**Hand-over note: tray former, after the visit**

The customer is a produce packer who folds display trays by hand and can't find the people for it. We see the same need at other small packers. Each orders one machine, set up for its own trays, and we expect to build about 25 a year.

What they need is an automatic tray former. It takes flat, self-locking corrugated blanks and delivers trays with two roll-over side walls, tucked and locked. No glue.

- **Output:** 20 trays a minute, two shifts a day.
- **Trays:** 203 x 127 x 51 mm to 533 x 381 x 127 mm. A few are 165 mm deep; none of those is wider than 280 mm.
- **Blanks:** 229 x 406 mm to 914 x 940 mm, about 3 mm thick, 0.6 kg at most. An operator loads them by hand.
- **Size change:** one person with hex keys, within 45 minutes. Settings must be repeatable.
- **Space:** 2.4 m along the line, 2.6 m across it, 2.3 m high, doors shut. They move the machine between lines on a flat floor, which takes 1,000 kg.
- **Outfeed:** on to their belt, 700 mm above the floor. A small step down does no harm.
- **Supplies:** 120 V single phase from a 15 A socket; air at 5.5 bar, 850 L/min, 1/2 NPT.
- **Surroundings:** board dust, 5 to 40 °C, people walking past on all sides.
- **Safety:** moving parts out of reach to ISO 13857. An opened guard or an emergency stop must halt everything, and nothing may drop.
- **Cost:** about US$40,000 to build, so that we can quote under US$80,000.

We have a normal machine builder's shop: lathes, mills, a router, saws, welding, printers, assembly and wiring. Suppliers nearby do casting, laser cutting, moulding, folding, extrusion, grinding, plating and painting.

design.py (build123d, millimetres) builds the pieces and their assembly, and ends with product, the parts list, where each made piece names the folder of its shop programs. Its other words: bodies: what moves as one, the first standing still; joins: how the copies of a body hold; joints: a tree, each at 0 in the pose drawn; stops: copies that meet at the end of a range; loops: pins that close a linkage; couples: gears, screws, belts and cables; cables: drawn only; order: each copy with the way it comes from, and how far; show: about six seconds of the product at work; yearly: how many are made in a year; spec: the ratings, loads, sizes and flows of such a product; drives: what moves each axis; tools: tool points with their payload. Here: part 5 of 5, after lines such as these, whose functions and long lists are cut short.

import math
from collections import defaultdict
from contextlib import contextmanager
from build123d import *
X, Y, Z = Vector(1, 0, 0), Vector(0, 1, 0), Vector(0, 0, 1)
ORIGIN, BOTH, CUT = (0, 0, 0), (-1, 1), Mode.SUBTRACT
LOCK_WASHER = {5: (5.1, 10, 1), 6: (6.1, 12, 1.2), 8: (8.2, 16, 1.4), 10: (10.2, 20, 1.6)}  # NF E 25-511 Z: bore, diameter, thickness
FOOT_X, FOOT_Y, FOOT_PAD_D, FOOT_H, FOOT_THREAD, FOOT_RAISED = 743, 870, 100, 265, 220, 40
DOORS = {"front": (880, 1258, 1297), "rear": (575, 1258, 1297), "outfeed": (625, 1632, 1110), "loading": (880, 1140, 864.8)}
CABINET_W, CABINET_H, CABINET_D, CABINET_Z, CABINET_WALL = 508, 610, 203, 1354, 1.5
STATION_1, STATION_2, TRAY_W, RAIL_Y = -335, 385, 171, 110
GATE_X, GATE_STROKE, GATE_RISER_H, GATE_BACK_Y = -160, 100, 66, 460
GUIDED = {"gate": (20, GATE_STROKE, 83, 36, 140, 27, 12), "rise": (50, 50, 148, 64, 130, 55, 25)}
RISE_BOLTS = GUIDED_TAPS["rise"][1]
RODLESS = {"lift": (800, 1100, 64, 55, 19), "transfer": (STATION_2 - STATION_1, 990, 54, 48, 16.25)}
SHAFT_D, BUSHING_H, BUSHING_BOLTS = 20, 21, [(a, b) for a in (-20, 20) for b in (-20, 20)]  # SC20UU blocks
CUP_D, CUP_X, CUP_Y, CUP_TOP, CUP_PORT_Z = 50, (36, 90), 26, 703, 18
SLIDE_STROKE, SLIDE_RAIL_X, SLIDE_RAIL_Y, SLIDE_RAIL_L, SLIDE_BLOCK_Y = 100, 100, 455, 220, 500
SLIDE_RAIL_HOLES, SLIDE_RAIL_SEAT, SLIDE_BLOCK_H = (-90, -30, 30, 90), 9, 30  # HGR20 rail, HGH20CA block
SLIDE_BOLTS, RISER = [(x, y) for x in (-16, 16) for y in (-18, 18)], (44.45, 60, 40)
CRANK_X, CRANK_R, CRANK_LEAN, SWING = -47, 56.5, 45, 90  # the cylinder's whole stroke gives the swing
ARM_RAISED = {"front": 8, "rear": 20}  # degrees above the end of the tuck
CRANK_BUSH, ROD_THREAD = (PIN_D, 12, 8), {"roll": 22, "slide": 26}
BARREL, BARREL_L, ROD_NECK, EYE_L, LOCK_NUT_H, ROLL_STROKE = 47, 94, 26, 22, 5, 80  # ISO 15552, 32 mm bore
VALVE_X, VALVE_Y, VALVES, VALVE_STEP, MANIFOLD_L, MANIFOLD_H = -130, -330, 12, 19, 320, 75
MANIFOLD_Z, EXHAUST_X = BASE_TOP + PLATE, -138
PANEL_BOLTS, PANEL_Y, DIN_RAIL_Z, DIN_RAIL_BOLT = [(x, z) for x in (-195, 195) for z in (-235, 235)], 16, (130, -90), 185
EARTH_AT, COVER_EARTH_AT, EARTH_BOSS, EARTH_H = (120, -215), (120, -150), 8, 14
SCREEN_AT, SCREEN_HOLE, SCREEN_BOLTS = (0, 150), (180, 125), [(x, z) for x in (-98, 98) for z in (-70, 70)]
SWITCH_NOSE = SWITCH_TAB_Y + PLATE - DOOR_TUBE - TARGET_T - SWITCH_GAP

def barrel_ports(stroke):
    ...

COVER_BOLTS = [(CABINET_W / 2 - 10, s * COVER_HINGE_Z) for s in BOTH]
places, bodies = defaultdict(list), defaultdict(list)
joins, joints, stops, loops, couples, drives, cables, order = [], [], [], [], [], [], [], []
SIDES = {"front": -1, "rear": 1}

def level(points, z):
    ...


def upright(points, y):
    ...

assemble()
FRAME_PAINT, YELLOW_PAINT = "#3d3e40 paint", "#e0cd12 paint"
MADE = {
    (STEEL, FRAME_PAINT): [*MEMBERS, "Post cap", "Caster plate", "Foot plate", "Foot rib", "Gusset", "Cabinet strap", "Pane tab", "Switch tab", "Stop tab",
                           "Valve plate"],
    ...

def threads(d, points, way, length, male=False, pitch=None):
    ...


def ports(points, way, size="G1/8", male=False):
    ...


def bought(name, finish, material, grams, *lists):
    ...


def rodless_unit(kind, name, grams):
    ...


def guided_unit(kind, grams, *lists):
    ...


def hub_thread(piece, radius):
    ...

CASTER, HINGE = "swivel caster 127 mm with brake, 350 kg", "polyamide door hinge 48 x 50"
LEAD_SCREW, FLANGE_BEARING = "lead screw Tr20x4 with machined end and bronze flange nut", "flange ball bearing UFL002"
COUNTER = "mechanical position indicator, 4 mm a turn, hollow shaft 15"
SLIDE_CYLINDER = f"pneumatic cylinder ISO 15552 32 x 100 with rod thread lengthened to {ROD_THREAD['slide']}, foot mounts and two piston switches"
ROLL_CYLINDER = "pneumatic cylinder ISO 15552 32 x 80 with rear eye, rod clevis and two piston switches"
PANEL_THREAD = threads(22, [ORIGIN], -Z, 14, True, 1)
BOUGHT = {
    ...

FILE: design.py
    **{f"Lock washer M{d}": bought(f"serrated conical lock washer NF E 25-511 Z, M{d}", "zinc steel", "spring steel", grams)
       for d, grams in zip(LOCK_WASHER, (0.5, 0.8, 1.6, 2.9))},
    "Rivet nut": bought("knurled rivet nut M5, flush head", "zinc steel", "steel", 2, threads(5, [ORIGIN], -Z, 11)),
    "Earth stud": bought("earth stud M5 with ring lug, lock washer and nuts", "brass", "brass", 8, threads(5, [ORIGIN], -Z, 6, True)),
    "Caster top": bought(CASTER, "zinc steel", "steel", 450),
    "Caster fork": bought(CASTER, "zinc steel", "steel", 650),
    "Caster wheel": bought(CASTER, "black plastic", "PA6", 400),
    "Levelling foot": bought("levelling foot M20 x 220, pad 100", "chrome", "stainless steel", 1200, threads(20, [(0, 0, FOOT_H)], -Z, FOOT_THREAD, True)),
    "Door corner": bought("ribbed nylon corner connector for 25.4 square tube", "black plastic", "PA6", 30),
    **{f"{door.title()} gasket": bought(f"EPDM glazing channel for 4.76 panes, {(w + h) / 500:.1f} m", "black rubber", "rubber EPDM", round((w + h) * 0.18))
       for door, (w, h, _) in DOORS.items()},
    "Frame leaf": bought(HINGE, "black plastic", "PA6-GF30", 20),
    "Door leaf": bought(HINGE, "black plastic", "PA6-GF30", 12),
    "Door handle": bought("offset pull handle, 94 centres", "black plastic", "PA6-GF30", 45),
    "Door rivet": bought("blind rivet 3.2, grip 12", "aluminium", "aluminium", 0.4),
    "Door bumper": bought("rubber buffer 20 x 10 with M6 stud", "black rubber", "rubber NR", 9, threads(6, [ORIGIN], -Z, 6, True)),
    "Door switch": bought("coded magnetic door interlock M18 with 35 N magnetic latch, 24 V", "#a3222a plastic", "PBT", 60, threads(18, [ORIGIN], -Z, SWITCH_NOSE, True, 1)),
    "Switch target": bought("coded magnet with M5 stud", "#a3222a plastic", "PBT", 15, threads(5, [ORIGIN], -Z, 11, True)),
    "Clamp lever": bought("adjustable clamp lever M8 x 20", "black plastic", "zinc", 95, threads(8, [ORIGIN], -Z, 20, True)),
    "Finger clamp lever": bought("adjustable clamp lever M8 x 25", "black plastic", "zinc", 97, threads(8, [ORIGIN], -Z, 25, True)),
    "Long clamp lever": bought("adjustable clamp lever M8 x 32", "black plastic", "zinc", 100, threads(8, [ORIGIN], -Z, 32, True)),
    "Air jet": bought("air jet nozzle on stand pipe with needle valve, M8 stud", "nickel", "brass", 190, threads(8, [ORIGIN], -Z, 9, True)),
    "Lead screw": bought(LEAD_SCREW, "steel", "steel", 655),
    "Lead nut": bought(LEAD_SCREW, "bronze", "bronze", 210),
    "Bearing housing": bought(FLANGE_BEARING, "zinc steel", "zinc", 75),
    "Bearing ring": bought(FLANGE_BEARING, "steel", "steel", 45, hub_thread("Bearing ring", 12.5)),
    "Sprocket": bought("sprocket ANSI 35, 17 teeth, bore 15", "blackened steel", "steel", 190, hub_thread("Sprocket", 15)),
    "Chain": bought("roller chain ANSI 35, 126 links and an offset link", "blackened steel", "steel", 400),
    "Handwheel": bought("two-spoke handwheel 125 with revolving handle, bore 15", "black plastic", "PA6-GF30", 230, hub_thread("Handwheel", 15)),
    "Position counter": bought(COUNTER, "#9a9c9e plastic", "PA6", 50),
    "Counter hub": bought(COUNTER, "blackened steel", "steel", 35, hub_thread("Counter hub", 12.5)),
    "Photo eye": bought("diffuse photoelectric sensor 24 V with bracket", "black plastic", "PBT", 50),
    **rodless_unit("lift", "rodless pneumatic cylinder 40 x 800 with cushions, spring-applied brake 800 N and two piston switches", (5600, 1900, 2700)),
    **rodless_unit("transfer", "rodless pneumatic cylinder 32 x 720 with two piston switches", (3500, 550, 2430)),
    **guided_unit("gate", (850, 550)),
    **guided_unit("rise", (2400, 2000), threads(8, level(RISE_BOLTS, 0), Z, 16)),
    "Ball bushing": bought("linear ball bushing block SC20UU", "aluminium", "aluminium", 255, threads(6, level(BUSHING_BOLTS, BUSHING_H), -Z, 15)),
    "Slide cylinder": bought(SLIDE_CYLINDER, "aluminium", "aluminium", 750, ports([(-z, y, 0) for _, y, z in barrel_ports(SLIDE_STROKE)], X)),
    "Slide piston": bought(SLIDE_CYLINDER, "chrome", "steel", 220, threads(10, [(0, BARREL_L + SLIDE_STROKE + ROD_NECK, 0)], Y, ROD_THREAD["slide"], True, 1.25)),
    "Roll cylinder": bought(ROLL_CYLINDER, "aluminium", "aluminium", 640, ports(barrel_ports(ROLL_STROKE), -Z)),
    "Roll piston": bought(ROLL_CYLINDER, "chrome", "steel", 320),
    "Flow control": bought("meter-out flow control elbow G1/8", "nickel", "brass", 25, ports([ORIGIN], -Z, male=True)),
    "Large flow control": bought("meter-out flow control elbow G1/4 for 10 mm tube, 900 L/min", "nickel", "brass", 60, ports([ORIGIN], -Z, "G1/4", True)),
    "Tube clamp": bought("three-way tube clamp", "black plastic", "PA6", 25),
    "Crank bush": bought("wrapped plain bush 10 x 12 x 8, PTFE lined", "bronze", "bronze", 2),
    "Gib spacer": bought("spacer sleeve 5.3 x 8 x 11", "zinc steel", "steel", 2),
    "Pane spacer": bought("spacer sleeve 6.4 x 17 x 12", "aluminium", "aluminium", 6),
    "Slide rail": bought("profile rail HGR20 x 220", "steel", "steel", 490),
    "Slide block": bought("ball runner block HGH20CA", "steel", "steel", 300, threads(5, level(SLIDE_BOLTS, SLIDE_BLOCK_H), -Z, 6)),
    "Shock absorber": bought("adjustable shock absorber M20 x 1.5 with lock nut", "blackened steel", "steel", 210, threads(20, [ORIGIN], -Z, 14, True, 1.5)),
    "Return absorber": bought("shock absorber M20 x 1.5, long threaded body, with lock nut", "blackened steel", "steel", 260, threads(20, [ORIGIN], -Z, 14, True, 1.5)),
    "Vacuum cup": bought("bellows suction cup 50 on side-port stem M8", "#2f7fc1 plastic", "aluminium", 55, threads(8, [ORIGIN], -Z, 9, True)),
    "Venturi": bought("venturi vacuum generator with filter, silencer and vacuum switch, 110 L/min", "black plastic", "aluminium", 170),
    "Valve manifold": bought("valve terminal with bus node: nine 5/3 exhaust-centre, two 3/2 and one spring-return, normally open 3/2 solenoid valve with its own supply, 24 V 1 W each, 24 inputs",
                             "#2b3d55 plastic", "aluminium", 4200,
                             threads(21, [(EXHAUST_X, 10, MANIFOLD_H - 12)], -Z, 16, pitch=1.814)),
    "Exhaust cleaner": bought("exhaust cleaner and silencer G1/2", "#14706e plastic", "PP", 250, threads(21, [ORIGIN], -Z, 12, True, 1.814)),
    "Air unit": bought("air preparation unit 1/2 NPT: lockout valve, filter-regulator, branch with two outlets, soft-start dump valve 24 V, pressure switch", "aluminium", "aluminium", 2600),
    "Blow gun": bought("blow gun G1/4", "black plastic", "PA6", 90),
    "Junction box": bought("junction box with terminals, 125 x 100 x 70", "#b9bab6 plastic", "PC", 450),
    "Stop station": bought("emergency stop station, two NC contacts", "#e0cd12 plastic", "PC", 220),
    "Cabinet": bought("steel enclosure NEMA 4, 610 x 508 x 203, with cut-outs", FRAME_PAINT, "steel", 9500,
                      threads(6, upright(COVER_BOLTS, CABINET_D), -Y, 14), threads(6, upright(PANEL_BOLTS, PANEL_Y), -Y, 13)),
    "Cabinet cover": bought("gasketed, hinged door for enclosure 610 x 508, with cut-outs", FRAME_PAINT, "steel", 3900,
                            threads(5, upright([COVER_EARTH_AT], 0), -Y, EARTH_BOSS)),
    "Hinge pin": bought("knurled hinge pin 5 x 60 for the enclosure", "stainless steel", "stainless steel", 10),
    "DIN rail": bought("DIN rail 35 x 7.5 x 400", "zinc steel", "steel", 135),
    "PLC": bought("PLC 24 V 12 W with bus port, 24 inputs, 16 outputs", "#4a4d52 plastic", "PC", 600),
    "Safety relay": bought("two-channel safety relay 24 V 3 W", "#c0281e plastic", "PC", 300),
    "Breaker": bought("circuit breaker 120 V 6 A", "white plastic", "PA6", 120),
    "Power supply": bought("power supply 120 V to 24 V 5 A", "aluminium", "aluminium", 620),
    "Terminal strip": bought("terminal strip, 34 double-deck terminals, 68 ways", "#9a9c9e plastic", "PA6", 480),
    "Touch screen": bought("colour touch screen 7 in, 24 V 8 W", "black plastic", "PC", 700, threads(4, upright(SCREEN_BOLTS, 0), Y, 8)),
    "Emergency stop": bought("emergency stop button 22 mm, two NC contacts", "#c0281e plastic", "PA6", 70, PANEL_THREAD),
    "Reset button": bought("push button 22 mm", "#2a6fb0 plastic", "PA6", 40, PANEL_THREAD),
    "Disconnect": bought("rotary disconnect switch 22 mm, 120 V 16 A", "#c0281e plastic", "PA6", 120, PANEL_THREAD),
    "Mains inlet": bought("three-pole mains inlet socket 22 mm, 120 V 15 A", "black plastic", "PA6", 50, PANEL_THREAD),
    "Ring nut": bought("ring nut M22 x 1", "black plastic", "PA6", 3, threads(22, [ORIGIN], Z, 6, pitch=1)),
    "Cable gland": bought("cable gland M20", "black plastic", "PA6", 12, threads(20, [ORIGIN], -Z, 10, True, 1.5)),
    "Gland nut": bought("gland lock nut M20 x 1.5", "black plastic", "PA6", 3, threads(20, [ORIGIN], Z, 6, pitch=1.5)),
}


def both_sides(**moves):
    return {f"{side} {axis}": to + ARM_RAISED[side] * (axis == "roll") for side in SIDES for axis, to in moves.items()}


LIFT_STROKE, TRANSFER_STROKE = RODLESS["lift"][0], RODLESS["transfer"][0]
product = {
    "name": "Automatic tray former, two tucks, dual station",
    "yearly": 25,
    "pieces": {**{name: {"folder": name.lower().replace(" ", "_"), "material": material, "finish": finish}
                  for (material, finish), names in MADE.items() for name in names}, **BOUGHT},
    "bodies": dict(bodies),
    "joins": joins,
    "joints": joints,
    "stops": stops,
    "loops": loops,
    "couples": couples,
    "drives": drives,
    "tools": [{"on": "Cup plate-1", "at": [STATION_1, 0, CUP_TOP], "payload_kg": 0.6}],
    # 120 V, 6 A: mains inlet, disconnect, breaker, power supply; earth goes to studs on the back panel, cover and frame.
    # 24 V, 5 A: power supply to the terminal strip, which feeds the PLC (0.5 A), touch screen (0.35 A) and safety relay (0.15 A).
    # 24 V switched, 1 A: the safety relay's contacts feed the valve coils and the dump valve. Three emergency stops and eight door
    #   switches open it. Every cylinder is then vented on both sides in two ways, by its valve's centre and by the dump valve, and
    #   springs set the lift's brake. The reset button closes the relay only if the pressure switch has reported the air gone.
    # Gland 1: trunk of 8 cores (bus, 24 V, switched 24 V) to the junction box, and on through the black conduit to the valve terminal's node.
    # Glands 2 and 7: stop stations, 4 cores each. Gland 3: dump valve and pressure switch, 4. Glands 4 and 5: door switches, 6 each.
    #   Gland 6: frame earth. With 12 for the 24 V rails, 44 of the strip's 68 ways are taken. Only 24 V and earth cross to the door.
    # Air, 5.5 bar: air unit, valve terminal, flow controls, cylinders, and out by the exhaust cleaner. Tubes are listed as cables
    # Valve stations, with their tubes and grey sensor cables (4 cores serve a cylinder's two switches): 0 lift, 1 venturi (normally open, own supply) and vacuum switch,
    #   2 and 3 gates, 4 and 6 tucker slides, 5 and 7 roll cylinders, 8 air jets and hopper eye, 9 lift brake and tray eyes, 10 rise, 11 transfer.
    "cables": cables,
    "order": order,
    "show": [
        {"move": {"lift": LIFT_STROKE, "transfer": -TRANSFER_STROKE, **both_sides(roll=-SWING)}, "seconds": 1.2},  # cups rise, the shuttle returns
        {"move": {"lift": 0}, "seconds": 1.2},  # the blank comes down through the plows
        {"move": {"rise": GUIDED["rise"][1]}, "seconds": 0.3},  # the pushers close round both end walls
        {"move": both_sides(gate=GATE_STROKE), "seconds": 0.3},
        {"move": {"transfer": 0}, "seconds": 1.1},  # on to station 2
        {"move": both_sides(gate=0, tucker=SLIDE_STROKE), "seconds": 0.5},  # the flaps are knocked inward
        {"move": both_sides(roll=0), "seconds": 0.6},  # and rolled down against the walls until their tabs lock
        {"move": both_sides(roll=-SWING), "seconds": 0.5},
        {"move": {"rise": 0, **both_sides(tucker=0)}, "seconds": 0.4},  # only the locked tray is let go
    ],
    "spec": {"grams": 890000, "volts": 120, "watts": 120},
}
